A national purchasing body tenders each year for small robot arms, for public technical colleges and test laboratories. It wants a six-axis collaborative robot arm that loads machines, handles samples and serves for teaching. Students work beside it, so no cable may hang outside, and the arm must hold itself when power is cut. Buttons and a status light are needed near the tool for teaching by hand. College technicians do the repairs with hand tools, and must reach every drive's electronics without taking a joint apart.

The benches, control cabinets and grippers are already in place. Work runs for up to two shifts a day, with full load at full stretch only in passing.

The maker is a mid-sized robot builder with machining, assembly and test. It buys forgings, pressings, castings, extrusions, printed parts, mouldings, sheet work, electronics and drive components from regular suppliers.

| Need | Target or limit |
|---|---|
| Volume | 1,000 a year |
| Factory cost, without cabinet | €6,000 |
| Payload at the tool face | 5 kg |
| Working radius, to the last axis | 900 mm |
| Speed, each axis | 180°/s |
| Travel, each axis alone | ±300°; elbow ±140° |
| Repeatability | ±0.03 mm |
| Mass | 28 kg at most |
| Foot, without connector | within 170 mm square |
| Bench | four M8 on a 132 mm circle; two 8 mm pins 131 mm apart |
| Cabinet | 48 V, 20 A at most, CAN; size 3A plug, 12 pins and earth |
| Average power | 150 W |
| Sinking at an emergency stop | 10 mm at most |
| Tool | ISO 9409-1-50-4-M6; eight-pin M8 socket, 24 V |
| Surroundings | IP54, 0 to 45 °C |

## Design

**What the shoulder has to hold**

The worst case is the arm stretched out level with 5 kg at the tool. I split the 900 mm radius into a 427 mm upper arm, a 357 mm forearm and a 116 mm wrist. With the tool turned outward, the payload sits about 0.94 m from the shoulder axis, J2. My mass estimates for the links give 9.3 kg at 0.21 m, 4.1 at 0.60, 2.0 at 0.78, 2.0 at 0.90 and 0.7 at 0.93. With the payload that is 13.1 kg m × 9.81 = 129 N m.

The same sum gives about 52 N m at the elbow, J3, and 11 N m at J4. J5 carries about 6 N m. J1 stands upright and holds no weight, but must swing about 10 kg m² of stretched arm. J6 carries almost nothing while the load is centred.

One joint size throughout would be simplest to stock. But a large joint weighs about 2.7 kg more than a small one, and three of them in the wrist would add 8.1 kg × 0.8 m × 9.81 = 64 N m at J2. That makes 193 N m, which no longer suits the reducer I have in mind. A third, middle size for the elbow would save some mass and double many part numbers. I take two sizes, three joints of each. It suits the cost aim and the colleges' spares shelf.

**Gearing without play**

A planetary gearbox with 3 arc minutes of play lets the tool wander 0.8 mm at 900 mm. That rules it out for ±0.03 mm, so each joint gets a strain wave reducer with its own crossed roller bearing. I hold the flexspline and take the output from the circular spline, which makes the ratio 101. At 180°/s, or 30 rpm, the motor turns at 3,030 rpm.

A 50:1 set would double the holding current and quadruple the copper loss. The six brakes already take 45 W of the 150 W, so I stay with the high ratio.

| | J1 to J3 | J4 to J6 |
|---|---|---|
| Greatest static load | 129 N m | 11 N m |
| Motor × 101 × 0.8 | 1.8 N m gives 145 | 0.42 N m gives 34 |
| Reducer, mean / joint peak | 140 / 200 N m | 24 / 50 N m |
| Brake × 101 | 202 N m | 40 N m |
| Bearing's tilting limit | 258 N m | 124 N m |
| Motor's rated speed | 3,100 rpm | 3,800 rpm |

J1's bearing sees the most tilting, about 132 N m once the arm's sideways offset is added. J1 reaches full speed in about 0.22 s at 140 N m, rotor inertia aside. J2 has only 71 N m left at its peak for lifting a stretched arm, so there it accelerates more gently.

**Passing the wires through joints that turn**

Drives in the cabinet would need three motor wires, two brake wires and seven encoder wires for each joint: 72 in all through J1. I put a round drive board in each joint instead. Twelve wires then run through J1 and J2, eight through J3 to J5 and four through J6 to the tool.

They pass down the hollow centre in a PTFE-lined tube with a clear bore of 16 mm, or 11 mm in the wrist, tied at both ends, and twist over 141 mm in the large joints and 120 mm in the small. A coiled cable outside would turn as far, but students would catch it. The tube is fixed to the output and also carries the joint's angle back to the encoder. Hollow motors, brakes and a hollow 42CrMo4 rotor shaft follow from this.

The shaft has two seal tracks ground with its bearing seats, and lip seals close the grease room at both ends. The rear bearing takes the wave generator's thrust. A wave washer preloads the front one.

**Letting the links pass each other**

With the forearm in the upper arm's plane, the elbow could not fold. J3's output and the elbow piece together set the forearm 119 mm to one side, back toward J1. The wrist then brings J5 to 141 mm beside J1.

J6's housing is the tight spot. With the other wrist caps' height of 77 mm, its edge would swing 85 mm from J5, and 116 − 85 = 31 mm is inside the forearm's radius of about 35 mm. I cut the height to 69 mm, so the edge swings 78 mm. Between 2 and 3 mm of clearance remains. That could trap a finger, so the controller keeps the cover at least 25 mm off, and its low height only prevents a collision should that fail. This cover carries the five teaching keys and the status lamps, close to the tool.

**Hollow links that take the motor's heat**

At 45 °C the stators need a metal path to the air, so each is bonded into a sleeve that is one with its aluminium housing. Milling these tees from billet wastes most of the block. Pressure die casting would break the sand cores that the hollow shapes need, and its trapped gas would blister in heat treatment. Gravity die casting in A356-T6 takes a sand core and suits 1,000 to 3,000 pieces a year. The elbow and both arm tubes are made the same way. The base is open below, so it is cast on a steel core.

At its 86 mm waist the upper arm has a 6 mm wall. At 200 N m the bending stress is 200,000 × 43 / 1.21 million mm⁴ = 7 MPa, against about 60 MPa in fatigue for A356-T6, so strength does not set the wall.

Flanges with axial bolts would need ears outside or a spanner inside. I join the links by a spigot in a socket with radial countersunk screws: eighteen M4 on the 104 mm spigots, fourteen on the 64 mm one and ten M3 on the 72 mm ones. At 200 N m each of the eighteen carries 200 / 0.052 / 18 = 214 N. The countersinks lie 0.12 mm deeper than the threads, so their cones draw the shoulder shut. A dowel clocks each joint, an O-ring at the spigot's tip seals it, and a silicone band hides the screws.

The foot is 148 mm across its flats. Its four bolts stand in pockets scooped from the corners, close against the 120 mm neck.

**Covers that technicians can open**

The caps are moulded ABS, each on three M3 screws over a foam gasket. On the joints' caps a lip with 0.7 mm of play covers the gasket and absorbs casting and paint variation. Panels and rubber rings hide the screws, and notches in the caps let a screwdriver pry them out. Under each joint's cap a steel plate takes the cap screws and the cable tie, and the drive board lies below it.

The output flanges are turned from 7075. The bearing plates, cable tubes, tool housing and tool flange are 6061. The small brackets are laser-cut steel.

Reducers, motors, brakes, encoders, bearings, seals and connectors are bought. I judge contact from motor current. Torque sensors in six joints would be more sensitive, but they work against the cost aim. At full stretch and 180°/s the tool moves at 3.14 × 0.94 = 2.95 m/s, so beside students the controller caps speed, and each joint's torque beyond what carries and moves the arm and its load. Measured contact forces set these values, and the arm is not released for that work before they are set. If current sensing cannot hold them, torque sensors must go in, at added cost.

**Putting it together**

Each joint is built aside: stator, rotor and bearing plate first, then reducer and output from the front, then brake, encoders and boards from the rear. The joints and links are then coupled from the base outward, and the wiring is plugged in around each closure. The tool end follows, then the caps and the base plate. A drive board comes out after its cap, the fixing plate and the three studs that hold it down, with the reducer untouched. The wires run through its middle, so their tie is cut and their plug's housing taken off the contacts first.

**Check against the brief**

- Payload and radius: the radius is met, at 427 + 357 + 116 = 900 mm. The payload isn't shown yet, as 129 N m rests on estimated masses and is only 8% under 140. The parts must be weighed, and J2's mean torque and motor heat at 45 °C worked out for two shifts. The large reducer's full-life torque at 2,000 rpm is only 87 N m, so J2 must not work all day at full stretch and full load.
- Speed: met for each axis alone at light load, at 3,030 rpm. Beside students the cap on speed may hold it lower. At full load it is to be tested, as that is only 2% under the large motor's rated speed at 48 V, and the cable takes some of the voltage. What is left at the drives must be worked out first; if it is too low, the large motors need a faster winding. One large joint at rated torque and speed needs 140 × 3.14 / 0.8 = 550 W at its motor's shaft. That is 11.5 A before the motor's and drive's own losses, behind a 15 A fuse, so two cannot do so together. The controller slows any motion in which the motors would together draw more than the fuse allows.
- Travel: met by the joints themselves, at ±360° and ±160° at the elbow. Over a bench J2 cannot use its full turn, as the upper arm meets the top. Its ±300° is missed there, and the buyer has still to be asked whether the joint's own travel is enough. The controller keeps these limits and avoids poses where links meet, as there are no hard stops. The wires' twisting life is to be tested.
- Repeatability: to be tested. The wave generator may sit up to about 0.04 mm off the reducer's axis, and the error this makes at the tool has yet to be worked out.
- Mass: met by estimate, at 25 kg against 28, and to be confirmed by weighing.
- Foot and bench pattern: met, at 148 by 149 mm with the connector's pad against 170, and on the given circles.
- Cabinet: met, with 48 V, CAN and the matching socket, and fuses of 15 + 1.6 + 1.6 = 18.2 A against 20. Average power is to be tested.
- Sinking at a stop: to be tested. I estimate 4 mm, with a suppressor across each brake coil so that its current dies quickly.
- Tool face and socket: met, with four M6 on a 50 mm circle, eight pins and 24 V.
- IP54 and 0 to 45 °C: to be tested.
- Access to the drives: met, though changing a board means refitting a plug housing and a tie.
- Holding without power: met, by brakes that hold 202 N m against 129, and 40 against 11.
- Cables and keys: met, with all the arm's wiring inside, and the keys and lamps on J6's cover.
- Volume: the castings suit it, but the hours of assembly and test are still to be worked out.
- Cost: not costed. Two joint sizes, cast links, moulded caps and sensing by motor current serve it.
- The narrow gap between J6's cover and the forearm can trap a finger, and slowing the arm does not weaken the squeeze, 50 / 0.078 = 641 N at J5's peak torque. The controller therefore bars poses that leave this gap under 25 mm, the usual least gap for fingers, and this bar is to be tested before release; J4 keeps its full turn with J6's axis at right angles to its own, and J5 with the wrist stretched away from the forearm. Folded to 160°, the elbow leaves at most 357 × sin 20° − 58 − 43 = 21 mm between the upper arm and J5's housing, so the bar must cover that gap too.

Work beside students is missed until contact forces have been measured, the caps on speed and torque set from them, and current sensing shown to hold those caps. The model has no torque sensors, should it fail to.

design.py (build123d, millimetres) builds the pieces and their assembly, and ends with product, the parts list, where each made piece names the folder of its shop programs. Its other words: bodies: what moves as one, the first standing still; joins: how the copies of a body hold; joints: a tree, each at 0 in the pose drawn; couples: gears, screws, belts and cables; order: each copy with the way it comes from, and how far; show: about six seconds of the product at work; stands: false if it is held, hung or bolted down; mounted: what a wall, door or bench holds; yearly: how many are made in a year; spec: the ratings, loads, sizes and flows of such a product; drives: what moves each axis; tools: tool points with their payload; unit: two parts of one bought reducer or screw; harnesses: wires and cables with their ends, holds and runs, cut to length; tolerances: datums, sizes and fits that matter, by piece. Part 1 of 3:

FILE: design.py
import math
from types import SimpleNamespace as Sizes

from build123d import *


# ---------------------------------------------------------------- axes
SHOULDER_HEIGHT = 147
UPPER_ARM = 427
FOREARM = 357
WRIST_OFFSET = 141  # J5 beside J1
TOOL_REACH = 105  # J5 to the tool face
SWING, LEAN, BEND, PITCH, YAW, ROLL = 206, 8, 119.5, 50, 124, 180
ELBOW_LIMIT, TURN_LIMIT, JOINT_SPEED = 160, 360, 180
RATIO = 101  # flexspline held, circular spline turning

# ---------------------------------------------------------------- fits and small things
LEAD, EDGE = 0.5, 0.3  # lead-in chamfers
SLIP, CLOSE = 0.025, 0.005  # off the radius of a bonded seat, and of a pilot or spigot
PRESS, TIGHT = 0.025, 0.005  # interference on the radius of a pressed seat, and of a bearing's (k5, M6)
FIRM = 0.02  # interference on the radius of the bearing plate's pilot, which its screws draw in
TRACK = 0.04  # by which a seal's track lies under the seat behind it, within the h11 of DIN 3760, so that what goes on that seat passes clear
NOSE_TAPER, NOSE_GAP = math.tan(math.radians(25)), 0.5  # the rotor shaft's lead-in for the nose seal's lip (DIN 3760), and the room before its end
SNUG = 0.01  # off each side of a keyway
SQUEEZE, WIPE, BEAD = 0.1, 0.3, 0.5  # by which a shaft seal, a seam ring's lip and a rubber rim are drawn into what they press
STRETCH, GRIP = 0.01, 0.021  # shares by which a rubber ring is made under its fitted size, and a soft plug over its hole
CLEAR = {2.2: 2.4, 3: 3.4, 4: 4.5, 8: 9}  # clearance holes
THREAD_PITCH = {3: 0.5, 4: 0.7, 6: 1, 8: 1, 24: 0.5, 32: 0.5}
BUTTON_HEAD = {3: (5.7, 1.65, 2), 4: (7.6, 2.2, 2.5)}  # ISO 7380: across, high, key
CAP_HEAD = {3: (5.5, 3, 2.5), 4: (7, 4, 3), 8: (13, 8, 6)}  # ISO 4762
SUNK_HEAD = {3: (5.6, 2), 4: (7.5, 2.5)}  # DIN 965, 90 degrees: across, key
COUNTERBORE = 6  # for M3
DRAFT = math.tan(math.radians(1.5))
SHEET, TAPPED_SHEET = 1.5, 3  # each also the inside radius of its bends
BOARD = 1.6
PLASTIC = 2.2  # wall of the mouldings
FOAM, GASKET = 2, 1.3  # the caps' closed-cell gaskets, free and squeezed
CORD, GLAND_DEPTH, GLAND_WIDTH = 1.5, 1.2, 1.9  # spigot O-rings; they pass the socket's holes without touching, and are squeezed against its floor
GREASE_RING = Sizes(cord=1, depth=0.8, width=1.5)  # O-rings on both faces of a reducer, and their grooves
TIP = 0.2  # between a spigot's end and its socket's floor
DRAW, HOLE_ZONE = 0.12, 0.07  # by which a socket's countersinks lie deeper than the spigot's threads; zone of each of these holes, which leaves 0.05 to 0.19
DOWEL_LENGTH, DOWEL_DEPTH, DOWEL_HOLE_DEPTH = 8, 5, 3.3
KEY, KEY_LENGTH = 3, 6

# Couplings: a spigot in a socket (h7, 0.01 under H7), under a rubber band. A dowel clocks it.
# The cones of radial countersunk screws first draw the shoulder shut, then clamp the socket's wall on the spigot.
# Radii, the socket's depth, and the screws' distance from the shoulder
WIDE = Sizes(name="Wide", r=60, band=9, seat=58, spigot=52, bore=44.5, depth=11.5, thread=4, screws=18, screw=12, screw_z=4.8, dowel=3, dowel_r=47.3)
MID = Sizes(name="Mid", r=39.5, band=9, seat=37.5, spigot=32, bore=24.5, depth=11.5, thread=4, screws=14, screw=12, screw_z=4.8, dowel=3, dowel_r=27.3)
SLIM = Sizes(name="Slim", r=42, band=7.5, seat=40, spigot=36, bore=30.5, depth=9.5, thread=3, screws=10, screw=10, screw_z=4.1, dowel=2, dowel_r=32.3)
for c in (WIDE, MID, SLIM):
    c.length, c.land = c.depth - TIP, c.spigot - CLOSE
    c.gland, c.gland_r = c.depth - GLAND_DEPTH, c.spigot - GLAND_WIDTH  # the step that carries the O-ring

# ---------------------------------------------------------------- joint modules
# A module's z runs from its output to its cap, and x to its side port. Barrel rows: z, half width, squareness.
# Saddle: where the port's blend runs out on the barrel (lowest z, highest z, degrees round). Seam: z on the axis, slant.
# Lap: by which the housing's rim rises past the seam, inside the cap's lip.
# Overhang: of the magnets past the stack. Nest: depth of the bearing plate's groove for the windings.
# O-rings: their outer radii, on the circular spline and on the flexspline. Nose seal: in a boss of the output flange, on the rotor shaft's nose.
# Its lead: the length of the nose's cone. Washer: the wave washer's inner radius and free height.
LARGE = Sizes(
    name="Large", port=WIDE, front=-67, gap=2, shoulder=66, top=83, wall=5, seam=(44.5, 25), saddle=(-65, 66, 84), face=(37, 0.12),
    barrel=((-67, 60, 0), (-15, 61.9, 0.005), (35, 61.1, 0.018), (77.5, 54, 0.06)),
    # the inside
    lap=3, wiper_seat=56,
    gear=Sizes(size=25, r=55, face=-60, back=-26, ring=22, spline_r=42.5, pitch_r=32, bolt_r=51, out_r=38.5, thread=4, screws=12, out_screws=16, hub=12, bolt=30, out_bolt=16),
    o_rings=(34.5, 46), nose_seal=Sizes(r=20, width=4, boss=23, lead=3), washer=Sizes(bore=20, free=2.5),
    motor=Sizes(r=42.5, stack=17, coil=5.5, gap_r=31.5, bore=25.5, rim=2.2, overhang=1, nest=4),
    bearing=Sizes(name="6807", bore=17.5, r=23.5, width=7), tube_bearing=Sizes(name="6704", bore=10, r=13.5, width=4),
    shaft=Sizes(bore=11, nose=15, tail=16, clip=1.5, groove=14.3), tube_bore=8.5, seal=5, snap=Sizes(groove=24.1, bore=21.8, width=1.5),
    brake=Sizes(r=38, length=14, bolt_r=34, hub=21, flat=19.5, bore=21.5), encoder=Sizes(output_r=22, rotor_r=28),
    plate_r=50, stud_r=45.5, studs=(30, 25), board_r=50, board_flat=41, well_r=25, well_angle=60)
SMALL = Sizes(
    name="Small", port=SLIM, front=-62, gap=1.5, shoulder=45, top=77, wall=4, seam=(32, 32), saddle=(-46, 47, 84), face=(36, 0),
    barrel=((-62, 42, 0), (-20, 43.2, 0.003), (25, 42.8, 0.008), (73, 40.9, 0.018)),
    # the inside
    lap=3, wiper_seat=39,
    gear=Sizes(size=17, r=40, face=-57, back=-30, ring=19, spline_r=30, pitch_r=21.8, bolt_r=37, out_r=27, thread=3, screws=12, out_screws=16, hub=11, bolt=25, out_bolt=10),
    o_rings=(24, 33), nose_seal=Sizes(r=14, width=4, boss=20, lead=2.5), washer=Sizes(bore=14, free=2),
    motor=Sizes(r=25, stack=14, coil=4, gap_r=17.5, bore=13.5, rim=1.6, overhang=2, nest=0),
    bearing=Sizes(name="6705", bore=12.5, r=16, width=4), tube_bearing=Sizes(name="6702", bore=7.5, r=10.5, width=4),
    shaft=Sizes(bore=8.25, nose=11, tail=12, clip=1.2, groove=10.5), tube_bore=6, seal=4, snap=Sizes(groove=16.5, bore=14.7, width=1.2),
    brake=Sizes(r=26, length=12, bolt_r=22, hub=15.5, flat=14.2, bore=16), encoder=Sizes(output_r=15, rotor_r=19.5),
    plate_r=35, stud_r=31, studs=(25, 20), board_r=35.5, board_flat=27, well_r=31, well_angle=80)
WEB, SLEEVE, PILOT, PLATE, LIP = 4, 7, 2, 7, 1.5  # housing web, stator sleeve, bearing plate, bearing shoulders
WAVE, AIR_GAP, SLOTS, POLES = 1.2, 0.6, 18, 20
WASHER = Sizes(strip=0.5, waves=3, play=0.2)  # the wave washers, and their play in the bearing's bore
PROUD = 1  # of the rear bearing over its plate; it centres the brake
BRAKE = Sizes(plate=2.5, disc=2, air=0.1, hub=8, sunk=3)  # friction plate, disc, air on each side of it, end of the hub, screw heads
READER = Sizes(seat=5.5, rim=1.5, screw=3, sensor=0.8, gap=0.5, hub=3, hub_length=4.5)  # seat's height, rim, screws from the edge; output ring's hub
COLLAR = 2.5  # the cable tube's, which the anchor's three screws clamp on the output flange
RELIEF = (1, 0.5)  # behind the tube's bearing: width of the shoulder under its outer ring, and depth of the room under the rest
LINER = 0.5  # wall of the PTFE tube in which the wires twist
STUD_ANGLE, GEAR_ANGLE = 60, 15  # first hole of each circle
PLATE_ANGLES = (15, 105, 195, 270)  # uneven, so that the bearing plate fits one way only
THIN_SAND = 4  # the least gap that a core forms
SUNK = 3.2  # the bearing plate's screw heads
LEAD_Y, NOTCH = -13, 10  # where the motor's leads leave the sleeve
for j in (LARGE, SMALL):
    j.out = j.front - j.gap - j.port.band  # the face that the next link seats on
    j.floor = j.out + j.port.depth  # of the output flange's socket
    j.collar = j.floor - COLLAR  # the face that the cable anchor lies on
    j.web = j.gear.back + WEB
    j.seat = j.web - j.bearing.width  # of the front bearing
    j.snap_z = j.seat - WAVE - j.snap.width  # the ring that backs the wave washer
    j.boss = j.snap_z - j.seal
    j.seal_floor, j.seal_top = (j.gear.face + side * j.nose_seal.width / 2 for side in (-1, 1))
    j.nose = j.gear.face - j.nose_seal.lead  # of the rotor shaft
    j.nose_floor = j.nose - NOSE_GAP  # of the output flange's recess for it
    j.hub = j.gear.face + 4.5  # front of the wave generator's hub
    j.flange_r, j.flange_step, j.register = j.gear.r - 1, j.front - 0.4, j.gear.face + 2.5
    j.stack = j.web + 1 + j.motor.coil
    j.rear = j.stack + j.motor.stack + j.motor.coil + 1 - j.motor.nest  # front of the bearing plate
    j.magnets = (j.stack - j.motor.overhang, j.stack + j.motor.stack + j.motor.overhang)
    j.leads = min(j.stack + j.motor.stack + 2.5, j.rear - 1.3)  # where they leave the windings
    j.sleeve = j.rear + PILOT
    j.deck = j.sleeve + PLATE  # the brake and the studs stand here
    j.fixed = j.deck + PROUD - j.bearing.width  # the rear bearing, which takes the wave generator's thrust both ways
    j.nut, j.brake_back = j.deck + BRAKE.hub, j.deck + j.brake.length
    j.thread, j.tail = j.nut + 2, j.brake_back + 1.7  # the rotor shaft's threaded end
    j.reader, j.reader_bolt_r = j.brake_back + READER.seat, j.brake.r - READER.screw
    j.rings = j.reader - READER.sensor - READER.gap  # face of the encoder rings
    j.tube_end, j.board = j.rings + READER.hub_length, j.deck + j.studs[0]
    j.fixing = j.board + BOARD + j.studs[1]
    j.plate_bolt_r = j.motor.r + SLEEVE / 2
    j.boss_r, j.lip_r, j.coil_r = j.bearing.r + 3.5, j.bearing.r - LIP, j.motor.r - j.motor.rim + 1
    j.journal, j.track, j.plate_pilot = j.bearing.bore + TIGHT, j.bearing.bore - TRACK, j.motor.r + FIRM
    j.nose_track, j.track_end = j.shaft.nose - TRACK, j.seat - LEAD
    j.nose_r, j.washer_r = j.nose_track - NOSE_TAPER * j.nose_seal.lead, j.bearing.r - WASHER.play
    j.tube_r, j.tube_seat = j.tube_bearing.bore - CLOSE, j.tube_bearing.bore + 0.5
    j.keys = (j.hub + j.gear.hub / 2, j.nut - EDGE - KEY_LENGTH / 2)
    j.board_bore, j.cap_seat = j.tube_bore + 0.5, j.fixing + TAPPED_SHEET
# J6's housing ends square, under a keypad cover that is low enough to swing past the forearm
LAST = Sizes(**vars(SMALL) | {"seam": (48, 0), "top": 69})
WRIST = SMALL.shoulder - SMALL.out  # J5 from the forearm's middle, and J6 from J4: 116

# ---------------------------------------------------------------- links
BASE_TOP = SHOULDER_HEIGHT + LARGE.out
FOOT = ((0, 74, 0.115), (10, 73.5, 0.115))
FLARE = ((10, 73.5, 0.115), (28, 64.2, 0.055), (48, 60.7, 0.014), (BASE_TOP, WIDE.r, 0))
BOLT_R, BOLT_SEAT, POCKET_R, POCKET_FLARE = 66, 11, 7.2, 35
BASE_EDGE = 0.5  # chamfer round the foot and the socket's seat
BOLT_LENGTH = 20  # M8, into a steel bench top
PIN_R, PIN, PIN_DEPTH = 65.5, 8, 7  # locating holes under the foot
BASE_ROOM, BASE_RECESS, BASE_SCREW_R = (52, 49.5, BASE_TOP - 6), (60, 4), 56
SOCKET_Y, SOCKET_Z, SOCKET_PAD = 75, 28, (54, 42, 46)  # behind the base
SOCKET_HOLE, SOCKET_CORNER, SOCKET_PITCH = 22, 3.2, 30  # Han 3A bulkhead cut-out, a square
SOCKET_PINS = {str(k + 1): (4.4 * (k % 4 - 1.5), 4.4 * (k // 4 - 1.5)) for k in range(12)} | {"PE": (0, 6.6)}
EARTH = Sizes(r=46, angle=135, z=30, boss=7, tapped=11)
UPPER_ARM_LENGTH = UPPER_ARM - 2 * LARGE.shoulder
UPPER_ARM_ROWS = ((WIDE.band, 60), (30, 58), (65, 51.5), (105, 45.5), (UPPER_ARM_LENGTH / 2, 43))  # to the waist: z, radius
UPPER_ARM_WALL, FOREARM_WALL = 6, 5
ELBOW_SHOULDER = LARGE.shoulder + WRIST - WRIST_OFFSET
ELBOW = Sizes(name="Elbow", port=MID, lap=0, shoulder=61, wall=5, seam=(48, 0), cap_seat=48, top=61, saddle=(-40.4, 45, 58), face=LARGE.face, well_r=LARGE.well_r, well_angle=80, hatch=19, lid=6,
              barrel=((-ELBOW_SHOULDER, WIDE.r, 0), (-10, 60.6, 0.025), (25, 59.3, 0.05), (55.5, 53.5, 0.06)))
FOREARM_LENGTH = FOREARM - ELBOW.shoulder - SMALL.shoulder
FOREARM_ROWS = ((MID.band, 39.5), (35, 38), (80, 34), (125, 32.5), (170, 34.5), (215, 39.5), (FOREARM_LENGTH - SLIM.band, 42))

# ---------------------------------------------------------------- caps and tool end
DISH = ((-4, 27.5), (-3.1, 32), (0, 36))  # the dished panels: below the cap's top, half width
RECESS, SKIRT, PANEL_CORD = 6, (33.9, 35.1), 2  # a panel's skirt (half widths) goes into an O-ring in the recess
RING = (26, 35, 2.5)  # rubber ring over the wrist caps' screws: radii, depth
HOLLOW = (22.5, 0.6)  # in the middle of a wrist cap: radius, depth
WELL = 3.3  # radius of the screw wells
SPRUE = 2  # radius of the elbow cover's sprue where it is clipped
CROWN = 4  # height of a wrist cap's rounded edge
BEZEL = (1.5, 0.6, 0.5)  # the fine seam round a large cap's face: inside its edge, wide, above its edge
# A cap's screws locate it; its lip only covers the gasket, and its play takes what casting (0.4), moulding (0.2) and paint stray
CAP_LIP = Sizes(wall=1.1, side=3.2, play=0.7, gap=0.7, lead=2.5)  # the lip, the side wall that carries it, its play on the rim and over the casting, its lead-in
PRY = (5, 1.5)  # notch for a screwdriver beside each panel and ring
KEYPAD = Sizes(r=23, key_r=4.5, middle_r=7, pitch_r=15, screw_r=17, boss_r=2.3, collar=1.2, pilot=1.7, board=LAST.top - 7, mat=1, switch=2.5, play=0.4)
TOOL = Sizes(r=40.5, joint=-93, pocket=(20, 5), screw_r=35, angles=(34, 73, 107, 146), head=3.3, socket_z=-82, socket_seat=39.5, flat=12, thread=8, disc_r=29.5, disc=1.5, dowel=3)
ISO_FACE = Sizes(bolt_r=25, thread=6, tapped=8, pin=6, recess_r=15.75, spigot_r=31.5, depth=6)  # ISO 9409-1-50-4-M6: spigot 63 h8, recess 31.5 H7, pin hole 6 H7
ANCHOR = Sizes(r=21.5, bore=13.5, bolt_r=17.5, tapped=4.8, run_out=1.6, tongue=6, offset=3.5, height=8)  # run-out of its threads in pitches
TIE_NOTCH = (3, 1.2)  # in both edges of a tongue, a thickness past its bend, for a 2.5 mm cable tie: long, deep
TOOL_STUD, TOOL_BOARD_R, TOOL_BOARD_BORE, TAB = 8, 28, 8, 12


# ================================================================ shapes that several pieces share
def polar(r, angle, z=0):
    return Vector(r * math.cos(math.radians(angle)), r * math.sin(math.radians(angle)), z)


def spaced(count, start=0):
    return [start + 360 * k / count for k in range(count)]


def turned(profile):
    """The solid that a closed (radius, z) profile sweeps about z."""
    return Solid.revolve(Face(Wire.make_polygon([(r, 0, z) for r, z in profile])), 360, Axis.Z)


def ring(inner, outer, low, high):
    return turned([(inner, low), (outer, low), (outer, high), (inner, high)])


def drills(d, r, angles, low, high):
    """Holes along z, on a circle."""
    return [Solid.make_cylinder(d / 2, high - low, Plane(polar(r, a, low))) for a in angles]


def around(shape, r, angles):
    return [Pos(polar(r, a)) * shape for a in angles]


def thread_depth(d):
    return 2 * d + 2 * THREAD_PITCH[d]


def tapped(d, z, way, depth=None, run_out=3):
    """A blind thread from the face at z, with its core hole some pitches deeper."""
    depth, core = depth or thread_depth(d), (d - THREAD_PITCH[d]) / 2
    end = depth + run_out * THREAD_PITCH[d]
    return turned([(r, z + way * h) for r, h in ((0, 0), (d / 2, 0), (d / 2, depth), (core, depth), (core, end), (0, end))])


def reamed(d, z, way, depth):
    """A blind pin hole from the face at z, drilled a little deeper."""
    return turned([(r, z + way * h) for r, h in ((0, 0), (d / 2, 0), (d / 2, depth), (d / 2 - 0.1, depth), (d / 2 - 0.1, depth + 0.6), (0, depth + 0.6))])


def block(x0, x1, y0, y1, z0, z1):
    return Solid.make_box(x1 - x0, y1 - y0, z1 - z0, Plane((x0, y0, z0)))


def cone(r, low, high):
    """A drafted round of radius r at its low end."""
    return turned([(0, low), (r, low), (r + DRAFT * (high - low), high), (0, high)])


def squarish(half, squareness, angle, z):
    """A point of a rounded square; squareness is the share by which its corners stand out of the circle."""
    return polar(half * (1 + squareness * math.sin(math.radians(2 * angle)) ** 2), angle, z)


def closed_curve(points):
    return Wire([Edge.make_spline(points, periodic=True, parameters=list(range(len(points) + 1)))])


def outline(z, half, squareness):
    return closed_curve([squarish(half, squareness, a, z) for a in spaced(24, 165)])


def lofted(rows, ruled=False):
    return Solid.make_loft([outline(*row) for row in rows], ruled)


def row_at(rows, z, wall=0):
    """The row at z on the smooth curve through the given ones."""
    weights = [math.prod((z - b[0]) / (a[0] - b[0]) for b in rows if b is not a) for a in rows]
    half, squareness = (sum(w * row[k] for w, row in zip(weights, rows)) for k in (1, 2))
    return z, half - wall, squareness


def barrel(rows, wall=0, low=None, high=None):
    low, high = rows[0][0] if low is None else low, rows[-1][0] if high is None else high
    return lofted([row_at(rows, low + (high - low) * k / 8, wall) for k in range(9)])


def neck(j, wall=0):
    """The blend from a barrel to its round side port: it starts just under the barrel's skin, along it, and ends along x."""
    (low, high, wrap), radius, end = j.saddle, j.port.r - wall, j.shoulder - wall
    low, high = low + wall, high - wall

    def skin(angle, z):
        return squarish(*row_at(j.barrel, z, wall + 0.08)[1:], angle, z)

    ribs = []
    for turn in spaced(36, 190):
        spot = squarish(1, 0.08, turn, 0)
        angle, z = wrap * spot.Y, (high + low) / 2 + (high - low) / 2 * spot.X
        foot = skin(angle, z)
        normal = (skin(angle + 0.1, z) - foot).cross(skin(angle, z + 0.1) - foot)
        rim = Vector(0, foot.Y, foot.Z).normalized() * radius
        ribs.append((foot, rim + Vector(normal.dot(foot - rim) / normal.X, 0, 0), rim + Vector(end, 0, 0)))
    hoops = [closed_curve([a * (1 - t) ** 2 + b * 2 * t * (1 - t) + c * t * t for a, b, c in ribs]) for t in (k / 6 for k in range(7))]
    root = closed_curve([Vector(1, 0.85 * a.Y, 0.85 * a.Z) for a, _, _ in ribs])
    return Solid(Shell([Face(root), *Shell.make_loft([root, hoops[0]], True).faces(), *Shell.make_loft(hoops).faces(), Face(hoops[-1])]))


def side_port(j):
    return Pos(j.shoulder, 0, 0) * Rot(0, 90, 0)


def seam_plane(seam, lift=0):
    return Plane(Pos(0, 0, seam[0]) * Rot(0, -seam[1], 0)).offset(lift)


def beyond(plane):
    """All that lies above a plane."""
    return plane.location * Pos(-200, -200, 0) * Solid.make_box(400, 400, 200)


def crown(edge, face):
    """A cap's end, curving from the barrel's last row to the rim of its face."""
    return lofted([tuple(a + (b - a) * share for a, b, share in zip(edge, face, (rise, run, run))) for rise, run in ((0, 0), (0.38, 0.22), (0.72, 0.56), (1, 1))])


# ================================================================ couplings: z runs along the spigot, from its shoulder
def screw_angles(c):
    return spaced(c.screws, 180 / c.screws)


def radial(c, angle, r, deeper=0):
    """Where a coupling screw's axis is at radius r; z points outward."""
    return Rot(0, 0, angle) * Pos(r, 0, c.screw_z + deeper) * Rot(0, 90, 0)


def spigot_profile(c):
    return [(c.gland_r, c.length), (c.gland_r, c.gland), (c.land - EDGE, c.gland), (c.land, c.gland - EDGE), (c.land, 0)]


def spigot(c):
    with BuildPart() as part:
        add(turned([(c.bore, 0), (c.bore, c.length), *spigot_profile(c)]))
        with Locations([radial(c, a, c.spigot) for a in screw_angles(c)]):
            Hole(c.thread / 2, c.spigot - c.bore + 1)
        with Locations((c.dowel_r, 0, c.length)):
            Hole(c.dowel / 2, DOWEL_DEPTH)
            Hole(c.dowel / 2 - 0.1, DOWEL_DEPTH + 0.6)
    return part.part


def socket_profile(c):
    return [(c.spigot, c.depth), (c.spigot, 2 * LEAD), (c.spigot + LEAD, 0), (c.seat, 0)]


def socket_cuts(c):
    """Countersunk screw holes, and the dowel's hole."""
    hole, head, wall = CLEAR[c.thread] / 2, SUNK_HEAD[c.thread][0] / 2, c.seat - c.spigot + 1
    sunk = turned([(0, -wall), (hole, -wall), (hole, hole - head), (head + 0.02, 0.02), (0, 0.02)])
    return [radial(c, a, c.seat, DRAW) * sunk for a in screw_angles(c)] + drills(c.dowel + 0.1, c.dowel_r, [0], c.length, c.depth + DOWEL_HOLE_DEPTH)


def band(c):
    """Rubber band over a coupling's screws, as moulded; stretched on its seat, it lies flush with the links."""
    under = STRETCH * c.seat
    with BuildPart() as part:
        with BuildSketch():
            Circle(c.r - under)
            Circle(c.seat - under, mode=Mode.SUBTRACT)
        extrude(amount=c.band)
    return part.part


def make_wide_band():
    return band(WIDE)


def make_mid_band():
    return band(MID)


def make_slim_band():
    return band(SLIM)


# ================================================================ castings
def tee(j):
    return barrel(j.barrel).fuse(neck(j))


def port_bore(j):
    return side_port(j) * ring(0, j.port.bore, -j.wall - 0.3, j.port.length + 30)


def housing_room(j, stock=0):
    """The cored room round the stator's sleeve."""
    belt, sleeve, top = j.port.r - j.wall / 4, j.motor.r + SLEEVE, j.gear.back + 4 * j.gear.thread
    seat = turned([(0, j.out), (belt, j.out), (belt, top), (sleeve + 2, top), (sleeve, top + 2), (sleeve, j.sleeve + stock), (0, j.sleeve + stock)])
    half = math.sqrt(belt ** 2 - (j.shoulder - j.wall - THIN_SAND) ** 2)  # of the metal that ties the side port to the reducer's pocket
    return barrel(j.barrel, j.wall, high=j.top).fuse(neck(j, j.wall)).cut(seat.fuse(block(0, j.shoulder, -half, half, j.out, top)))


def housing_bores(j):
    """Reducer pocket with the step that holds its O-ring, one bore for the seal and the front bearing with the snap ring's groove, and stator bore."""
    g, b, m, low, high = j.gear, j.bearing, j.motor, j.snap_z - 0.1, j.snap_z + j.snap.width
    step_r, step_z = j.o_rings[1], g.back + GREASE_RING.depth
    return turned([
        (0, j.front), (g.r + EDGE, j.front), (g.r, j.front + EDGE), (g.r, g.back), (step_r, g.back), (step_r, step_z), (j.boss_r, step_z), (j.boss_r, j.boss),
        (b.r + LEAD, j.boss), (b.r, j.boss + LEAD), (b.r, low), (j.snap.groove, low), (j.snap.groove, high), (b.r, high), (b.r, j.web - EDGE), (b.r + EDGE, j.web),
        (j.coil_r, j.web), (j.coil_r, j.stack), (m.r, j.stack), (m.r, j.sleeve - LEAD), (m.r + LEAD, j.sleeve), (0, j.sleeve)])


def rebate(j):
    """The cast step round a housing's rim, over which the cap's lip goes."""
    return beyond(seam_plane(j.seam)).cut(barrel(j.barrel, CAP_LIP.wall + CAP_LIP.play, high=j.top))


def housing(j):
    with BuildPart() as part:
        add(tee(j))
        add(beyond(seam_plane(j.seam, j.lap)), mode=Mode.SUBTRACT)
        add(housing_room(j), mode=Mode.SUBTRACT)
        add([housing_bores(j), port_bore(j)], mode=Mode.SUBTRACT)
        add(side_port(j) * spigot(j.port))
        add(around(tapped(j.gear.thread, j.gear.back, 1), j.gear.bolt_r, spaced(j.gear.screws, GEAR_ANGLE)), mode=Mode.SUBTRACT)
        add(around(tapped(3, j.sleeve, -1), j.plate_bolt_r, PLATE_ANGLES), mode=Mode.SUBTRACT)
        with BuildSketch(Plane.YZ):  # way out for the motor's leads
            with Locations((LEAD_Y, j.sleeve)):
                SlotCenterToCenter(2 * PILOT, NOTCH, rotation=90)
        extrude(amount=j.motor.r + SLEEVE, mode=Mode.SUBTRACT)
        add(rebate(j), mode=Mode.SUBTRACT)
    return part.part


def make_large_housing():
    return housing(LARGE)


def make_small_housing():
    return housing(SMALL)


def make_last_housing():
    return housing(LAST)


ELBOW_INLET = Pos(0, 0, -ELBOW_SHOULDER) * Rot(180, 0, 0)


def elbow_room():
    return barrel(ELBOW.barrel, ELBOW.wall, ELBOW.wall - ELBOW_SHOULDER, ELBOW.seam[0] - ELBOW.lid).fuse(neck(ELBOW, ELBOW.wall))


def make_elbow():
    with BuildPart() as part:
        add(tee(ELBOW))
        add(beyond(seam_plane(ELBOW.seam)), mode=Mode.SUBTRACT)
        add(elbow_room(), mode=Mode.SUBTRACT)
        add([port_bore(ELBOW), ring(0, WIDE.bore, -ELBOW_SHOULDER, 0), ring(0, ELBOW.hatch, 1, ELBOW.top)], mode=Mode.SUBTRACT)
        add([side_port(ELBOW) * spigot(MID), ELBOW_INLET * spigot(WIDE)])
        add(drills(3, ELBOW.well_r, spaced(3, ELBOW.well_angle), 0, ELBOW.top), mode=Mode.SUBTRACT)
    return part.part


BASE_SOCKET = Pos(0, SOCKET_Y, SOCKET_Z) * Rot(-90, 0, 0)


def bolt_pocket():
    """A scoop down the base's corner to the bolt's seat."""
    outlines = []
    for z in (BOLT_SEAT, BASE_TOP + 5):
        r, centre = POCKET_R + (z - BOLT_SEAT) * math.tan(math.radians(1)), Vector(BOLT_R, 0, z)
        left, right = (centre + polar(r, side * (90 + POCKET_FLARE)) for side in (1, -1))
        corners = [right, right + polar(35, -POCKET_FLARE), left + polar(35, POCKET_FLARE), left]
        outlines.append(Wire([Edge.make_three_point_arc(left, centre - Vector(r, 0, 0), right), *(Edge.make_line(a, b) for a, b in zip(corners, corners[1:]))]))
    return Solid.make_loft(outlines, True)


def base_skin(stock=0):
    foot, flare = (body.faces().sort_by(Axis.Z) for body in (lofted([row_at(FOOT, -stock), FOOT[1]]), barrel(FLARE)))
    return Solid(Shell([*foot[:-1], *flare[1:]])).cut(*(Rot(0, 0, a) * bolt_pocket() for a in spaced(4, 45)))


def socket_pad(stock=0, draft=0):
    wide, narrow, high = SOCKET_PAD
    levels = ((-stock, (wide + (wide - narrow) * stock / high) / 2, SOCKET_Y + stock + draft * high), (high, narrow / 2, SOCKET_Y + stock))
    return Solid.make_loft([Wire.make_polygon([(-x, 30, z), (x, 30, z), (x, y, z), (-x, y, z)]) for z, x, y in levels], True)


def base_room():
    """With the boss for the earth screw."""
    low, high, top = BASE_ROOM
    return turned([(0, -5), (low, -5), (high + 0.1, top - 3), (high - 0.8, top - 0.9), (high - 3, top), (0, top)]).cut(Pos(polar(EARTH.r + 2, EARTH.angle)) * cone(EARTH.boss, EARTH.z, top + 1))


def base_cut_faces(body):
    """The foot's underside and the socket's seat, whose edges lie open to the hand."""
    return body.faces().sort_by(Axis.Z)[0], body.faces().sort_by(Axis.Y)[-1]


def make_base():
    with BuildPart() as part:
        add([base_skin(), socket_pad()])
        foot, seat = base_cut_faces(part)
        chamfer(foot.edges() + (seat.edges() - foot.edges()), BASE_EDGE)
        add(base_room(), mode=Mode.SUBTRACT)
        add([ring(0, WIDE.bore, BASE_ROOM[2] - 1, BASE_TOP), ring(0, BASE_RECESS[0], 0, BASE_RECESS[1])], mode=Mode.SUBTRACT)
        add(Pos(0, 0, BASE_TOP) * spigot(WIDE))
        add(drills(CLEAR[8], BOLT_R, spaced(4, 45), 0, BOLT_SEAT + 1), mode=Mode.SUBTRACT)
        add(drills(PIN, PIN_R, (0, 180), 0, PIN_DEPTH) + drills(PIN - 0.2, PIN_R, (0, 180), 0, PIN_DEPTH + 0.6), mode=Mode.SUBTRACT)
        add(around(tapped(3, BASE_RECESS[1], 1), BASE_SCREW_R, spaced(4)) + around(tapped(4, EARTH.z, 1, EARTH.tapped), EARTH.r, [EARTH.angle]), mode=Mode.SUBTRACT)
        add([BASE_SOCKET * hole for hole in around(tapped(3, 0, -1), SOCKET_PITCH / 2, (0, 180))], mode=Mode.SUBTRACT)
        with BuildSketch(BASE_SOCKET):
            RectangleRounded(SOCKET_HOLE, SOCKET_HOLE, SOCKET_CORNER)
        extrude(amount=-30, mode=Mode.SUBTRACT)
    return part.part


UPPER_TUBE = Sizes(ends=(WIDE, WIDE), length=UPPER_ARM_LENGTH, wall=UPPER_ARM_WALL, rows=UPPER_ARM_ROWS + tuple((UPPER_ARM_LENGTH - z, r) for z, r in UPPER_ARM_ROWS[-2::-1]))
FORE_TUBE = Sizes(ends=(MID, SLIM), length=FOREARM_LENGTH, wall=FOREARM_WALL, rows=FOREARM_ROWS)
LEDGE = 18  # depth to which a tube's end is thick


def link_tube(t, wall, ends):
    """A waisted body, or with wall the room in it. ends: each end's profile on to the axis, as (radius, depth)."""
    waist = [(r - wall, z) for z, r in (t.rows[1:-1] if wall else t.rows)]
    with BuildPart() as part:
        with BuildSketch(Plane.YZ):
            with BuildLine():
                Spline(waist)
                Polyline(waist[0], *ends[0], *((r, t.length - z) for r, z in reversed(ends[1])), waist[-1])
            make_face()
        revolve()
    return part.part


def link(t):
    with BuildPart() as part:
        add(link_tube(t, 0, [[(c.seat, c.band), (c.seat, 0), (0, 0)] for c in t.ends]))
        add(link_tube(t, t.wall, [[(c.bore, LEDGE), (c.bore, c.depth), *socket_profile(c)[:-1], (0, 0)] for c in t.ends]), mode=Mode.SUBTRACT)
        add(socket_cuts(t.ends[0]), mode=Mode.SUBTRACT)
        add([Pos(0, 0, t.length) * Rot(180, 0, 0) * cut for cut in socket_cuts(t.ends[1])], mode=Mode.SUBTRACT)
    return part.part


def make_upper_arm():
    return link(UPPER_TUBE)


def make_forearm():
    return link(FORE_TUBE)


# ================================================================ mouldings
def key_places():
    return [(Vector(), KEYPAD.middle_r), *((polar(KEYPAD.pitch_r, a), KEYPAD.key_r) for a in spaced(4))]


def pry_notch(x, low, high):
    """A drafted slot across the edge of a recess."""
    wide, reach = PRY
    outlines = [Pos(x, 0, z) * Wire.make_rect(2 * (reach + DRAFT * (z - low)), wide + 2 * DRAFT * (z - low)) for z in (low, high)]
    return Solid.make_loft(outlines, True)


def lip_lead_in(j):
    """The bevel inside the edge of a cap's lip."""
    rims = ((CAP_LIP.wall / 2, 0), (CAP_LIP.wall + 0.2, CAP_LIP.lead))
    return Solid.make_loft([seam_plane(j.seam, lift).location * closed_curve(rim_points(j, wall, lift)) for wall, lift in rims], True)


def cap_bodies(j):
    """A cap's outside, the room in it, and what is sunk in from outside: recess, seam, notch, screw wells and holes."""
    side = CAP_LIP.side if j.lap else PLASTIC
    if j.name == "Small":
        floor, ceiling, edge = j.top - RING[2], j.top - HOLLOW[1] - PLASTIC, row_at(j.barrel, j.top - CROWN)
        outside = barrel(j.barrel, high=edge[0]).fuse(crown(edge, (j.top, *j.face)))
        sunk = [turned([(RING[0], floor), (RING[1], floor), (RING[1] + 0.1, j.top + 1), (RING[0] - 0.1, j.top + 1)]), pry_notch(RING[0], floor + 1, j.top + 1),
                turned([(0, j.top - HOLLOW[1]), (HOLLOW[0] - HOLLOW[1], j.top - HOLLOW[1]), (HOLLOW[0] + 1, j.top + 1), (0, j.top + 1)])]
        room = barrel(j.barrel, side, high=floor - PLASTIC).fuse(turned([(0, floor - 3), (RING[0] - 2, floor - 3), (RING[0] - 2.4, ceiling), (0, ceiling)]))
        if j is LAST:
            sunk += [Pos(at) * cone(r + 0.3, ceiling, j.top + 1) for at, r in key_places()]
            boss = cone(KEYPAD.boss_r, KEYPAD.board, j.top)
            room = room.cut(*around(boss, KEYPAD.screw_r, spaced(4, 45))).fuse(*drills(KEYPAD.pilot, KEYPAD.screw_r, spaced(4, 45), KEYPAD.board - 1, ceiling + 1.2))
    else:
        floor, (half, squareness), (rim, across, corners) = j.top - RECESS, j.face, j.barrel[-1]
        outside, edge = barrel(j.barrel).fuse(crown(j.barrel[-1], (j.top, *j.face))), row_at(j.barrel, rim - 1.5, side)
        outer, inner = (lofted([(rim + BEZEL[2] + up, across - BEZEL[0] + out * (BEZEL[1] / 2 + 0.1 * up), corners + 0.002) for up in (0, 3)]) for out in (1, -1))
        sunk = [lofted([(floor, half - 0.5, squareness), (j.top + 1, half - 0.2, squareness)]), outer.cut(inner), pry_notch(half - 0.3, j.top - 3, j.top + 1)]
        room = barrel(j.barrel, side, high=edge[0]).fuse(crown(edge, (j.top - PLASTIC, half, squareness)))
        room = room.cut(lofted([(floor - PLASTIC, half + 2, squareness), (j.top, half + 2.5, squareness)]))
    if j.lap:
        room = room.fuse(barrel(j.barrel, CAP_LIP.wall).cut(beyond(seam_plane(j.seam, j.lap + GASKET)))).fuse(lip_lead_in(j))
    seat, hole = j.cap_seat + PLASTIC, CLEAR[3] / 2
    well = turned([(0, j.cap_seat), (hole, j.cap_seat), (hole, seat), (WELL, seat), (WELL + DRAFT * (floor + 1 - seat), floor + 1), (0, floor + 1)])
    room = room.cut(*around(cone(WELL + 1.4, j.cap_seat, floor - 1), j.well_r, spaced(3, j.well_angle)))
    return outside, room, sunk + around(well, j.well_r, spaced(3, j.well_angle))


def cap_edge(j):
    """Its height over the seam."""
    return CAP_LIP.gap if j.lap else GASKET


def cap_feet(j):
    """The elbow cover's wells reach past the gasket, and stand on the casting."""
    return [] if j.lap else around(ring(CLEAR[3] / 2, WELL + 1, j.cap_seat, j.cap_seat + GASKET), j.well_r, spaced(3, j.well_angle))


def cap(j):
    outside, room, sunk = cap_bodies(j)
    with BuildPart() as part:
        add(outside)
        add(beyond(seam_plane(j.seam, cap_edge(j))), mode=Mode.INTERSECT)
        add(room, mode=Mode.SUBTRACT)
        add(sunk, mode=Mode.SUBTRACT)
        for foot in cap_feet(j):
            add(foot)
    return part.part


def make_large_cap():
    return cap(LARGE)


def make_small_cap():
    return cap(SMALL)


def make_keypad_cover():
    return cap(LAST)


def make_elbow_cover():
    with BuildPart() as part:
        add(cap(ELBOW))
        add(cone(SPRUE, ELBOW.cap_seat, ELBOW.top - RECESS - PLASTIC))  # the sprue's stub hangs free over the casting's hatch, far from the gasket
    return part.part


def panel_bodies():
    """The panel's underside with its skirt, and its dish; the cap's top is z = 0."""
    half, squareness = LARGE.face
    under = lofted([(-RECESS, 30, squareness), (-2.4, half - 0.8, squareness), (-0.3, half - 0.7, squareness)], ruled=True)
    (inner, outer), tip, root = SKIRT, 0.2 - RECESS, -2.6
    skirt = lofted([(tip, outer - EDGE, squareness), (tip + LEAD, outer - 0.05, squareness), (root, outer, squareness)], ruled=True)
    skirt = skirt.cut(lofted([(tip, inner + 0.1, squareness), (root, inner, squareness)]))
    return under.fuse(skirt), lofted([(z, r, squareness) for z, r in DISH])


def make_panel():
    under, dish = panel_bodies()
    with BuildPart() as part:
        add(under)
        add(dish, mode=Mode.SUBTRACT)
    return part.part


def make_cover_ring():
    inner, outer, depth = RING
    with BuildPart() as part:
        add(ring(inner - BEAD, outer + BEAD, 0, depth))
    return part.part


def make_keymat():
    """Five hollow keys on a translucent mat, each with a plunger; the status lamps light the middle one.
    The rim and a collar round each screw boss stand on the keypad board, which is z = 0, and seal against the cover."""
    top = LAST.top - HOLLOW[1] - PLASTIC - KEYPAD.board
    tip, hole = LAST.top + 0.4 - KEYPAD.board, KEYPAD.boss_r + 0.2
    with BuildPart() as part:
        add([ring(0, KEYPAD.r, top - KEYPAD.mat, top), ring(KEYPAD.r - KEYPAD.collar, KEYPAD.r, 0, top + BEAD)])
        add(around(ring(0, hole + KEYPAD.collar, 0, top + BEAD), KEYPAD.screw_r, spaced(4, 45)))
        for at, r in key_places():
            add(Pos(at) * turned([(0, top), (r, top), (r, tip - LEAD), (r - LEAD, tip), (0, tip)]))
            add(Pos(at) * ring(1.5, r - 1.2, 0, tip - 1.5), mode=Mode.SUBTRACT)
            add(Pos(at) * ring(0, 1.5, KEYPAD.switch + KEYPAD.play, top))
        add(drills(2 * hole, KEYPAD.screw_r, spaced(4, 45), 0, tip), mode=Mode.SUBTRACT)
    return part.part


def seam_ring(j):
    """The dark line at a joint: a wiper, as moulded; stretched on the output flange, its lip runs on the housing's front face."""
    inner, outer = (r - STRETCH * j.wiper_seat for r in (j.wiper_seat, j.port.r - 0.2))
    with BuildPart() as part:
        add(turned([(inner, 0), (outer, 0), (outer, j.gap + WIPE), (outer - 0.6, j.gap + WIPE), (outer - 1.4, j.gap - 0.4), (inner, j.gap - 0.4)]))
    return part.part


def make_large_seam_ring():
    return seam_ring(LARGE)


def make_small_seam_ring():
    return seam_ring(SMALL)


def rim_points(j, wall, lift):
    """Where the plane at lift over the seam meets the barrel, in that plane."""
    points, (level, slant) = [], j.seam
    for angle in spaced(24):
        z = middle = level + lift / math.cos(math.radians(slant))
        for _ in range(8):
            point = squarish(*row_at(j.barrel, z, wall)[1:], angle, z)
            z = middle + point.X * math.tan(math.radians(slant))
        local = seam_plane(j.seam).to_local_coords(point)
        points.append(Vector(local.X, local.Y))
    return points


def gasket(j):
    """It has an adhesive back, and is stuck on the casting's rim."""
    with BuildPart() as part:
        extrude(Face(closed_curve(rim_points(j, CAP_LIP.wall + LEAD if j.lap else 0.1, j.lap + GASKET / 2)), [closed_curve(rim_points(j, j.wall, j.lap))]), FOAM, (0, 0, 1))
    return part.part


def make_large_gasket():
    return gasket(LARGE)


def make_small_gasket():
    return gasket(SMALL)


def make_last_gasket():
    return gasket(LAST)


def make_elbow_gasket():
    return gasket(ELBOW)


def make_flange_disc():
    """Covers the tool face until a tool is fitted; its hollow plug is pressed into the recess."""
    plug = ISO_FACE.recess_r * (1 + GRIP)
    with BuildPart() as part:
        add(turned([(0, -TOOL.disc), (TOOL.disc_r - LEAD, -TOOL.disc), (TOOL.disc_r, LEAD - TOOL.disc), (TOOL.disc_r, 0), (plug, 0), (plug, 3), (plug - 0.4, 4), (plug - 1.3, 4), (plug - 1.4, 0), (0, 0)]))
    return part.part


# ================================================================ turned pieces but for the tool end
def flange_profile(j):
    """Outside of the output flange, from the band's seat over the seam ring's to the reducer."""
    step = [(j.wiper_seat, j.flange_step), (j.flange_r, j.flange_step)] if j.wiper_seat > j.flange_r else []
    return [(j.port.seat, j.front - j.gap), (j.wiper_seat, j.front - j.gap), *step, (j.flange_r, j.register - LEAD), (j.flange_r - LEAD, j.register)]


def nose_seal_seat(j):
    """Inside of the output flange's boss, and on through the recess for the shaft's nose and the cable tube's seat."""
    r, recess = j.nose_seal.r, j.shaft.nose - LEAD
    return [(r + EDGE, j.seal_top), (r, j.seal_top - 2 * EDGE), (r, j.seal_floor), (recess, j.seal_floor), (recess, j.nose_floor), (j.tube_seat, j.nose_floor), (j.tube_seat, j.floor + LEAD)]


def output_flange(j):
    c, g, lip, boss = j.port, j.gear, j.register, j.nose_seal.boss
    with BuildPart() as part:
        add(turned([(j.tube_seat + LEAD, j.floor), *((r, j.out + z) for r, z in socket_profile(c)), *flange_profile(j),
                    (g.spline_r + LEAD, lip), (g.spline_r, lip - LEAD), (g.spline_r, g.face), (boss, g.face), (boss, j.seal_top), *nose_seal_seat(j)]))
        add(ring(j.o_rings[0] - GREASE_RING.width, j.o_rings[0], g.face - GREASE_RING.depth, g.face), mode=Mode.SUBTRACT)
        add([Pos(0, 0, j.out) * cut for cut in socket_cuts(c)], mode=Mode.SUBTRACT)
        with Locations((0, 0, g.face)):
            with PolarLocations(g.out_r, g.out_screws, GEAR_ANGLE):
                Hole(CLEAR[g.thread] / 2)
        add(around(tapped(3, j.floor, 1, ANCHOR.tapped, ANCHOR.run_out), ANCHOR.bolt_r, spaced(3)), mode=Mode.SUBTRACT)  # they end in the boss, or on the seal's dry side
    return part.part


def make_large_output_flange():
    return output_flange(LARGE)


def make_small_output_flange():
    return output_flange(SMALL)


def tube_profile(j):
    """Outside of the cable tube, from its collar to its tail."""
    pilot = j.tube_seat - CLOSE
    return [(ANCHOR.r, j.collar), (ANCHOR.r, j.floor), (pilot, j.floor), (pilot, j.nose_floor), (j.tube_r, j.nose_floor + LEAD), (j.tube_r, j.tube_end - EDGE), (j.tube_r - EDGE, j.tube_end)]


def cable_tube(j):
    """It carries the output's angle back to the encoder."""
    with BuildPart() as part:
        add(turned([*tube_profile(j), (j.tube_bore + LEAD, j.tube_end), (j.tube_bore, j.tube_end - LEAD), (j.tube_bore, j.collar + LEAD), (j.tube_bore + LEAD, j.collar)]))
        with Locations((0, 0, j.floor)):
            with PolarLocations(ANCHOR.bolt_r, 3):
                Hole(CLEAR[3] / 2)
    return part.part


def make_large_cable_tube():
    return cable_tube(LARGE)


def make_small_cable_tube():
    return cable_tube(SMALL)


def shaft_profile(j):
    """Outside of the rotor shaft, from its nose to its tail. Both seal tracks are hardened, and ground in one holding with the seats."""
    s, journal, seat, collar = j.shaft, j.journal, j.motor.bore - SLIP, j.motor.bore + 1.5
    nose, hub, (stop, magnets) = j.nose, j.hub + j.gear.hub, j.magnets
    abutment = j.bearing.bore + 0.3 * (j.bearing.r - j.bearing.bore)
    rear = [(seat, magnets - LEAD), (seat - LEAD, magnets), (abutment, magnets), (abutment, j.fixed)] if seat > abutment else [(seat, j.fixed)]
    end = j.deck + PROUD - 0.2
    return [(j.nose_r, nose), (j.nose_track, j.gear.face), (j.nose_track, j.hub - 1), (s.nose, j.hub - LEAD), (s.nose, hub),
            (j.bearing.bore - LEAD, hub), (j.track, hub + 1), (j.track, j.track_end), (journal, j.seat), (journal, j.web), (abutment, j.web), (abutment, j.web + 1),
            (collar, j.web + 1), (collar, stop), (seat, stop), *rear, (journal, j.fixed), (journal, end - LEAD), *((r, end) for r in sorted({j.bearing.bore - LEAD, s.tail}, reverse=True)),
            (s.tail, j.tail - EDGE), (s.tail - EDGE, j.tail)]


def tube_bearing_seat(j):
    """In the rotor shaft's tail; its shoulder touches the outer ring only."""
    t, (shoulder, depth) = j.tube_bearing, RELIEF
    floor = j.tail - t.width
    return [(t.r + EDGE, j.tail), (t.r - TIGHT, j.tail - EDGE), (t.r - TIGHT, floor), (t.r - shoulder, floor), (t.r - shoulder, floor - depth), (j.shaft.bore, floor - depth)]


def key_place(r, z):
    return Pos(r - KEY / 2, 0, z) * Rot(0, 90, 0)


def rotor_shaft(j):
    s = j.shaft
    with BuildPart() as part:
        add(turned([*shaft_profile(j), *tube_bearing_seat(j), (s.bore, j.nose)]))
        add(ring(s.groove, s.nose + 1, j.hub - s.clip - 0.1, j.hub), mode=Mode.SUBTRACT)  # DIN 471 groove
        with BuildSketch(*(key_place(r, z) for r, z in zip((s.nose, s.tail), j.keys))):  # DIN 6885 keyways, P9
            SlotOverall(KEY_LENGTH, KEY - 2 * SNUG)
        extrude(amount=KEY, mode=Mode.SUBTRACT)
    return part.part


def make_large_rotor_shaft():
    return rotor_shaft(LARGE)


def make_small_rotor_shaft():
    return rotor_shaft(SMALL)


def bearing_plate(j):
    b, pilot = j.bearing, j.plate_pilot
    with BuildPart() as part:
        add(turned([(b.r + EDGE, j.deck), (b.r, j.deck - EDGE), (b.r, j.fixed), (j.lip_r, j.fixed), (j.lip_r, j.rear), (pilot - EDGE, j.rear), (pilot, j.rear + EDGE),
                    (pilot, j.sleeve), (j.plate_r, j.sleeve), (j.plate_r, j.deck - LEAD), (j.plate_r - LEAD, j.deck)]))
        if j.motor.nest:
            add(ring(j.motor.gap_r + EDGE, j.coil_r, j.rear, j.rear + j.motor.nest), mode=Mode.SUBTRACT)
        with Locations((0, 0, j.deck)):
            with Locations([polar(j.plate_bolt_r, a) for a in PLATE_ANGLES]):
                CounterBoreHole(CLEAR[3] / 2, COUNTERBORE / 2, SUNK)
            with PolarLocations(j.stud_r, 3, STUD_ANGLE):
                Hole(3 / 2)
            with PolarLocations(j.brake.bolt_r, 3):
                Hole(3 / 2)
    return part.part


def make_large_bearing_plate():
    return bearing_plate(LARGE)


def make_small_bearing_plate():
    return bearing_plate(SMALL)


def seat_bore(j, face, way):
    """One half of the reader seat's bore, from its mouth over the face to its middle."""
    r, inner, end = j.brake.r, j.brake.r - 2 * READER.screw, face + way * READER.rim
    return [(r + EDGE, end), (r, end - way * EDGE), (r, face), (inner, face)]


def reader_seat(j):
    """Centres the encoders' reading board on the brake's back, apart from the studs that carry the drive and the cap."""
    r = j.brake.r + READER.rim
    with BuildPart() as part:
        add(turned([(r, j.reader + READER.rim), *seat_bore(j, j.reader, 1), *seat_bore(j, j.brake_back, -1)[::-1], (r, j.brake_back - READER.rim)]))
        with Locations((0, 0, j.reader)):
            with PolarLocations(j.reader_bolt_r, 3, STUD_ANGLE):
                Hole(CLEAR[3] / 2)
    return part.part


def make_large_reader_seat():
    return reader_seat(LARGE)


def make_small_reader_seat():
    return reader_seat(SMALL)


TOOL_ANGLES = [side * a for side in (1, -1) for a in TOOL.angles]
TOOL_SOCKET = Pos(TOOL.socket_seat, 0, TOOL.socket_z) * Rot(0, 90, 0)
TOOL_RING = ISO_FACE.depth - TOOL_REACH  # face of the bright ring

def make_tool_housing():
    with BuildPart() as part:
        add(turned([(SLIM.bore, SMALL.out), (SLIM.bore, TOOL.joint + LEAD), (SLIM.bore + LEAD, TOOL.joint), (TOOL.r - EDGE, TOOL.joint), (TOOL.r, TOOL.joint + EDGE), (TOOL.r, SMALL.out)]))
        add(Pos(0, 0, SMALL.out) * spigot(SLIM))
        add(around(tapped(3, TOOL.joint, 1), TOOL.screw_r, TOOL_ANGLES), mode=Mode.SUBTRACT)
        add(Pos(-TOOL.screw_r, 0, 0) * reamed(TOOL.dowel, TOOL.joint, 1, DOWEL_DEPTH), mode=Mode.SUBTRACT)
        add([TOOL_SOCKET * ring(0, TOOL.thread / 2, -12, 0), Pos(TOOL.socket_seat, 0, TOOL.socket_z) * block(0, 2, -TOOL.r, TOOL.r, -TOOL.flat / 2, TOOL.flat / 2)], mode=Mode.SUBTRACT)
    return part.part


def make_tool_flange():
    pilot, back, face, recess, boss = SLIM.bore - CLOSE, TOOL.joint + PILOT, -TOOL_REACH, ISO_FACE.recess_r, ISO_FACE.spigot_r
    with BuildPart() as part:
        add(turned([(0, face + ISO_FACE.depth), (recess, face + ISO_FACE.depth), (recess, face + LEAD), (recess + LEAD, face), (boss - LEAD, face), (boss, face + LEAD),
                    (boss, TOOL_RING), (TOOL.r - 1.5, TOOL_RING), (TOOL.r, TOOL_RING + 1.5), (TOOL.r, TOOL.joint), (pilot, TOOL.joint), (pilot, back - EDGE), (pilot - EDGE, back),
                    (TOOL.pocket[0], back), (TOOL.pocket[0], back - TOOL.pocket[1]), (0, back - TOOL.pocket[1])]))
        add(drills(CLEAR[3], TOOL.screw_r, TOOL_ANGLES, face, back) + drills(COUNTERBORE, TOOL.screw_r, TOOL_ANGLES, face, TOOL_RING + TOOL.head), mode=Mode.SUBTRACT)
        add(around(tapped(ISO_FACE.thread, face, 1, ISO_FACE.tapped), ISO_FACE.bolt_r, spaced(4, 45)), mode=Mode.SUBTRACT)
        add(Pos(ISO_FACE.bolt_r, 0, 0) * reamed(ISO_FACE.pin, face, 1, ISO_FACE.depth), mode=Mode.SUBTRACT)
        add(Pos(-TOOL.screw_r, 0, 0) * reamed(TOOL.dowel + 2 * SNUG, TOOL.joint, -1, DOWEL_HOLE_DEPTH), mode=Mode.SUBTRACT)
    return part.part


# ================================================================ sheet pieces
def tie_drop(sheet):
    """From a plate's underside to the middle of its tongue's notches."""
    return 2 * sheet + TIE_NOTCH[0] / 2


def tongue(root, drop, sheet):
    """A strip from x = -root toward the axis and down beside it; the harness's tie lies captive in its notches."""
    face, bend = -ANCHOR.offset, -ANCHOR.offset - 2 * sheet
    with BuildPart() as part:
        with BuildSketch(Plane.XZ):
            with BuildLine():
                Polyline((bend, 0), (-root, 0), (-root, sheet), (bend, sheet))
                CenterArc((bend, -sheet), 2 * sheet, 0, 90)
                CenterArc((bend, -sheet), sheet, 0, 90)
                Polyline((face, -sheet), (face, -drop), (face - sheet, -drop), (face - sheet, -sheet))
            make_face()
        extrude(amount=ANCHOR.tongue / 2, both=True)
        with Locations([(face, side * ANCHOR.tongue / 2, -tie_drop(sheet)) for side in (1, -1)]):
            Box(3 * sheet, 2 * TIE_NOTCH[1], TIE_NOTCH[0], mode=Mode.SUBTRACT)
    return part.part


def fixing_outline(j):
    """A ring that is open toward the side port, where the cables come up."""
    first, last = STUD_ANGLE, j.well_angle + 240
    with BuildSketch() as sketch:
        SlotArc(Edge.make_three_point_arc(*(polar(j.stud_r, a) for a in (first, 180, last))), 9)
        for angle in spaced(3, j.well_angle) if j.well_r < j.stud_r else ():
            with Locations(polar((j.stud_r - 1 + j.well_r) / 2, angle)):
                SlotCenterToCenter(j.stud_r - 1 - j.well_r, 8.5, rotation=angle)
        with PolarLocations(j.stud_r, 3, STUD_ANGLE):
            Circle(CLEAR[3] / 2, mode=Mode.SUBTRACT)
    return sketch.sketch


def fixing_plate(j):
    with BuildPart() as part:
        extrude(fixing_outline(j), TAPPED_SHEET, (0, 0, 1))
        add(tongue(j.stud_r - 3, TAB, TAPPED_SHEET))
        add(drills(3, j.well_r, spaced(3, j.well_angle), 0, TAPPED_SHEET), mode=Mode.SUBTRACT)
    return part.part


def make_large_fixing_plate():
    return fixing_plate(LARGE)


def make_small_fixing_plate():
    return fixing_plate(SMALL)


def anchor_outline():
    with BuildSketch() as sketch:
        Circle(ANCHOR.r)
        Circle(ANCHOR.bore, mode=Mode.SUBTRACT)
        with PolarLocations(ANCHOR.bolt_r, 3):
            Circle(CLEAR[3] / 2, mode=Mode.SUBTRACT)
    return sketch.sketch


def make_cable_anchor():
    with BuildPart() as part:
        extrude(anchor_outline(), SHEET)
        add(tongue(ANCHOR.bore + 1, ANCHOR.height, SHEET))
    return part.part


def make_base_plate():
    with BuildPart() as part:
        with BuildSketch():
            Circle(BASE_RECESS[0] - 0.4)
            with PolarLocations(BASE_SCREW_R, 4):
                Circle(CLEAR[3] / 2, mode=Mode.SUBTRACT)
        extrude(amount=SHEET)
    return part.part


# ================================================================ bare circuit boards
def round_board(r, bore, hole, hole_r, angles, flat=None):
    with BuildPart() as part:
        with BuildSketch():
            Circle(r)
            if flat:
                with Locations((flat, 0)):
                    Rectangle(r, 2 * r, align=(Align.MIN, Align.CENTER), mode=Mode.SUBTRACT)
            if bore:
                Circle(bore, mode=Mode.SUBTRACT)
            with Locations([polar(hole_r, a) for a in angles]):
                Circle(hole / 2, mode=Mode.SUBTRACT)
        extrude(amount=BOARD)
    return part.part


def drive_board(j):
    return round_board(j.board_r, j.board_bore, 3.2, j.stud_r, spaced(3, STUD_ANGLE), j.board_flat)


def make_large_drive_board():
    return drive_board(LARGE)


def make_small_drive_board():
    return drive_board(SMALL)


def make_tool_board():
    return round_board(TOOL_BOARD_R, TOOL_BOARD_BORE, 3.2, ANCHOR.bolt_r, spaced(3))


def make_keypad_board():
    return round_board(KEYPAD.r, 0, CLEAR[2.2], KEYPAD.screw_r, spaced(4, 45))


# ================================================================ bought units but for the sockets
def keyway(r, low, high):
    return block(0, r + KEY / 2 + 0.1, -KEY / 2, KEY / 2, low, high)


def raceway(g, grow):
    """The room of the crossed rollers."""
    z, size = g.back - 3 - (g.ring - 3) / 2, g.size / 6 + grow
    return turned([(g.spline_r - size, z), (g.spline_r, z - size), (g.spline_r + size, z), (g.spline_r, z + size)])


def make_output_bearing(j):
    """Outer ring of the reducer's crossed roller bearing."""
    # The unit comes with this bearing's own oil seal, and an O-ring between this ring and the flexspline
    g = j.gear
    with BuildPart() as part:
        add(ring(g.spline_r + 0.1, g.r - CLOSE, g.back - g.ring, g.back - 3))
        add([raceway(g, 0.15), *drills(CLEAR[g.thread], g.bolt_r, spaced(g.screws, GEAR_ANGLE), g.face, g.back)], mode=Mode.SUBTRACT)
    return part.part


def make_flexspline(j):
    g = j.gear
    inner, outer = g.pitch_r - 0.8, g.pitch_r - 0.2
    with BuildPart() as part:
        add(turned([(inner, g.face + 1.5), (outer, g.face + 1.5), (outer, g.back - 2), (g.spline_r + 1, g.back - 2), (g.spline_r + 1, g.back - 3), (g.r - CLOSE, g.back - 3),
                    (g.r - CLOSE, g.back - LEAD), (g.r - LEAD, g.back), (g.spline_r + 1, g.back), (g.spline_r + 1, g.back - 1.4), (inner, g.back - 1.4)]))
        add(drills(CLEAR[g.thread], g.bolt_r, spaced(g.screws, GEAR_ANGLE), g.face, g.back), mode=Mode.SUBTRACT)
    return part.part


def make_circular_spline(j):
    """With the bearing's inner ring and its rollers."""
    g = j.gear
    with BuildPart() as part:
        add(ring(g.pitch_r, g.spline_r - SLIP, g.face, g.back - 3.5))
        chamfer(part.faces().sort_by(Axis.Z)[0].edges(), LEAD)
        add(raceway(g, 0))
        add(drills(g.thread, g.out_r, spaced(g.out_screws, GEAR_ANGLE), g.face, g.face + 3 * g.thread), mode=Mode.SUBTRACT)
    return part.part


def make_wave_generator(j):
    # The cam in its thin ball bearing is oval, and presses 200 teeth into 202
    g = j.gear
    outer, ball = g.pitch_r - 0.95, g.size / 10
    track, z = outer - 0.8 - ball, j.hub + 1.5 * ball
    with BuildPart() as part:
        add([ring(j.shaft.nose, j.shaft.nose + 4, j.hub, j.hub + g.hub), ring(j.shaft.nose, outer, j.hub, j.hub + 3 * ball)])
        chamfer(part.faces().sort_by(Axis.Z)[-1].edges(), 0.4)
        add([ring(track - 0.8 * ball, track + 0.8 * ball, j.hub, j.hub + g.hub), keyway(j.shaft.nose, j.hub, j.hub + g.hub)], mode=Mode.SUBTRACT)
        with Locations((0, 0, z)):
            with PolarLocations(track, 21):
                Sphere(ball)
    return part.part


def make_stator(j):
    m = j.motor
    with BuildPart() as part:
        with BuildSketch(Plane.XY.offset(j.stack)):
            Circle(m.r - SLIP)
            Circle(m.gap_r, mode=Mode.SUBTRACT)
            with PolarLocations(m.gap_r, SLOTS):
                Rectangle(2.4, 1.2, mode=Mode.SUBTRACT)
        extrude(amount=m.stack)
    return part.part


def make_windings(j):
    m = j.motor
    low, high = j.stack - m.coil, j.stack + m.stack + m.coil
    with BuildPart() as part:
        add([ring(m.gap_r + 1.3, m.r - m.rim, z, z + m.coil) for z in (low, high - m.coil)])
        ends = part.edges().filter_by(GeomType.CIRCLE).group_by(Axis.Z)
        chamfer(ends[0] + ends[-1], 0.3 * m.coil)
        with Locations((0, 0, low), (0, 0, high)):
            with PolarLocations(m.r, SLOTS):
                Box(2 * (m.r - m.gap_r), 1, 1.5 * m.coil, mode=Mode.SUBTRACT)
    return part.part


def make_magnet_rotor(j):
    m = j.motor
    with BuildPart() as part:
        add(ring(m.bore, m.gap_r - AIR_GAP, *j.magnets))
        chamfer(part.edges().filter_by(GeomType.CIRCLE), 0.4)
        with Locations((0, 0, j.stack)):
            with PolarLocations(m.gap_r, POLES):
                Box(m.gap_r - m.bore, 0.5, 3 * m.stack, mode=Mode.SUBTRACT)
    return part.part
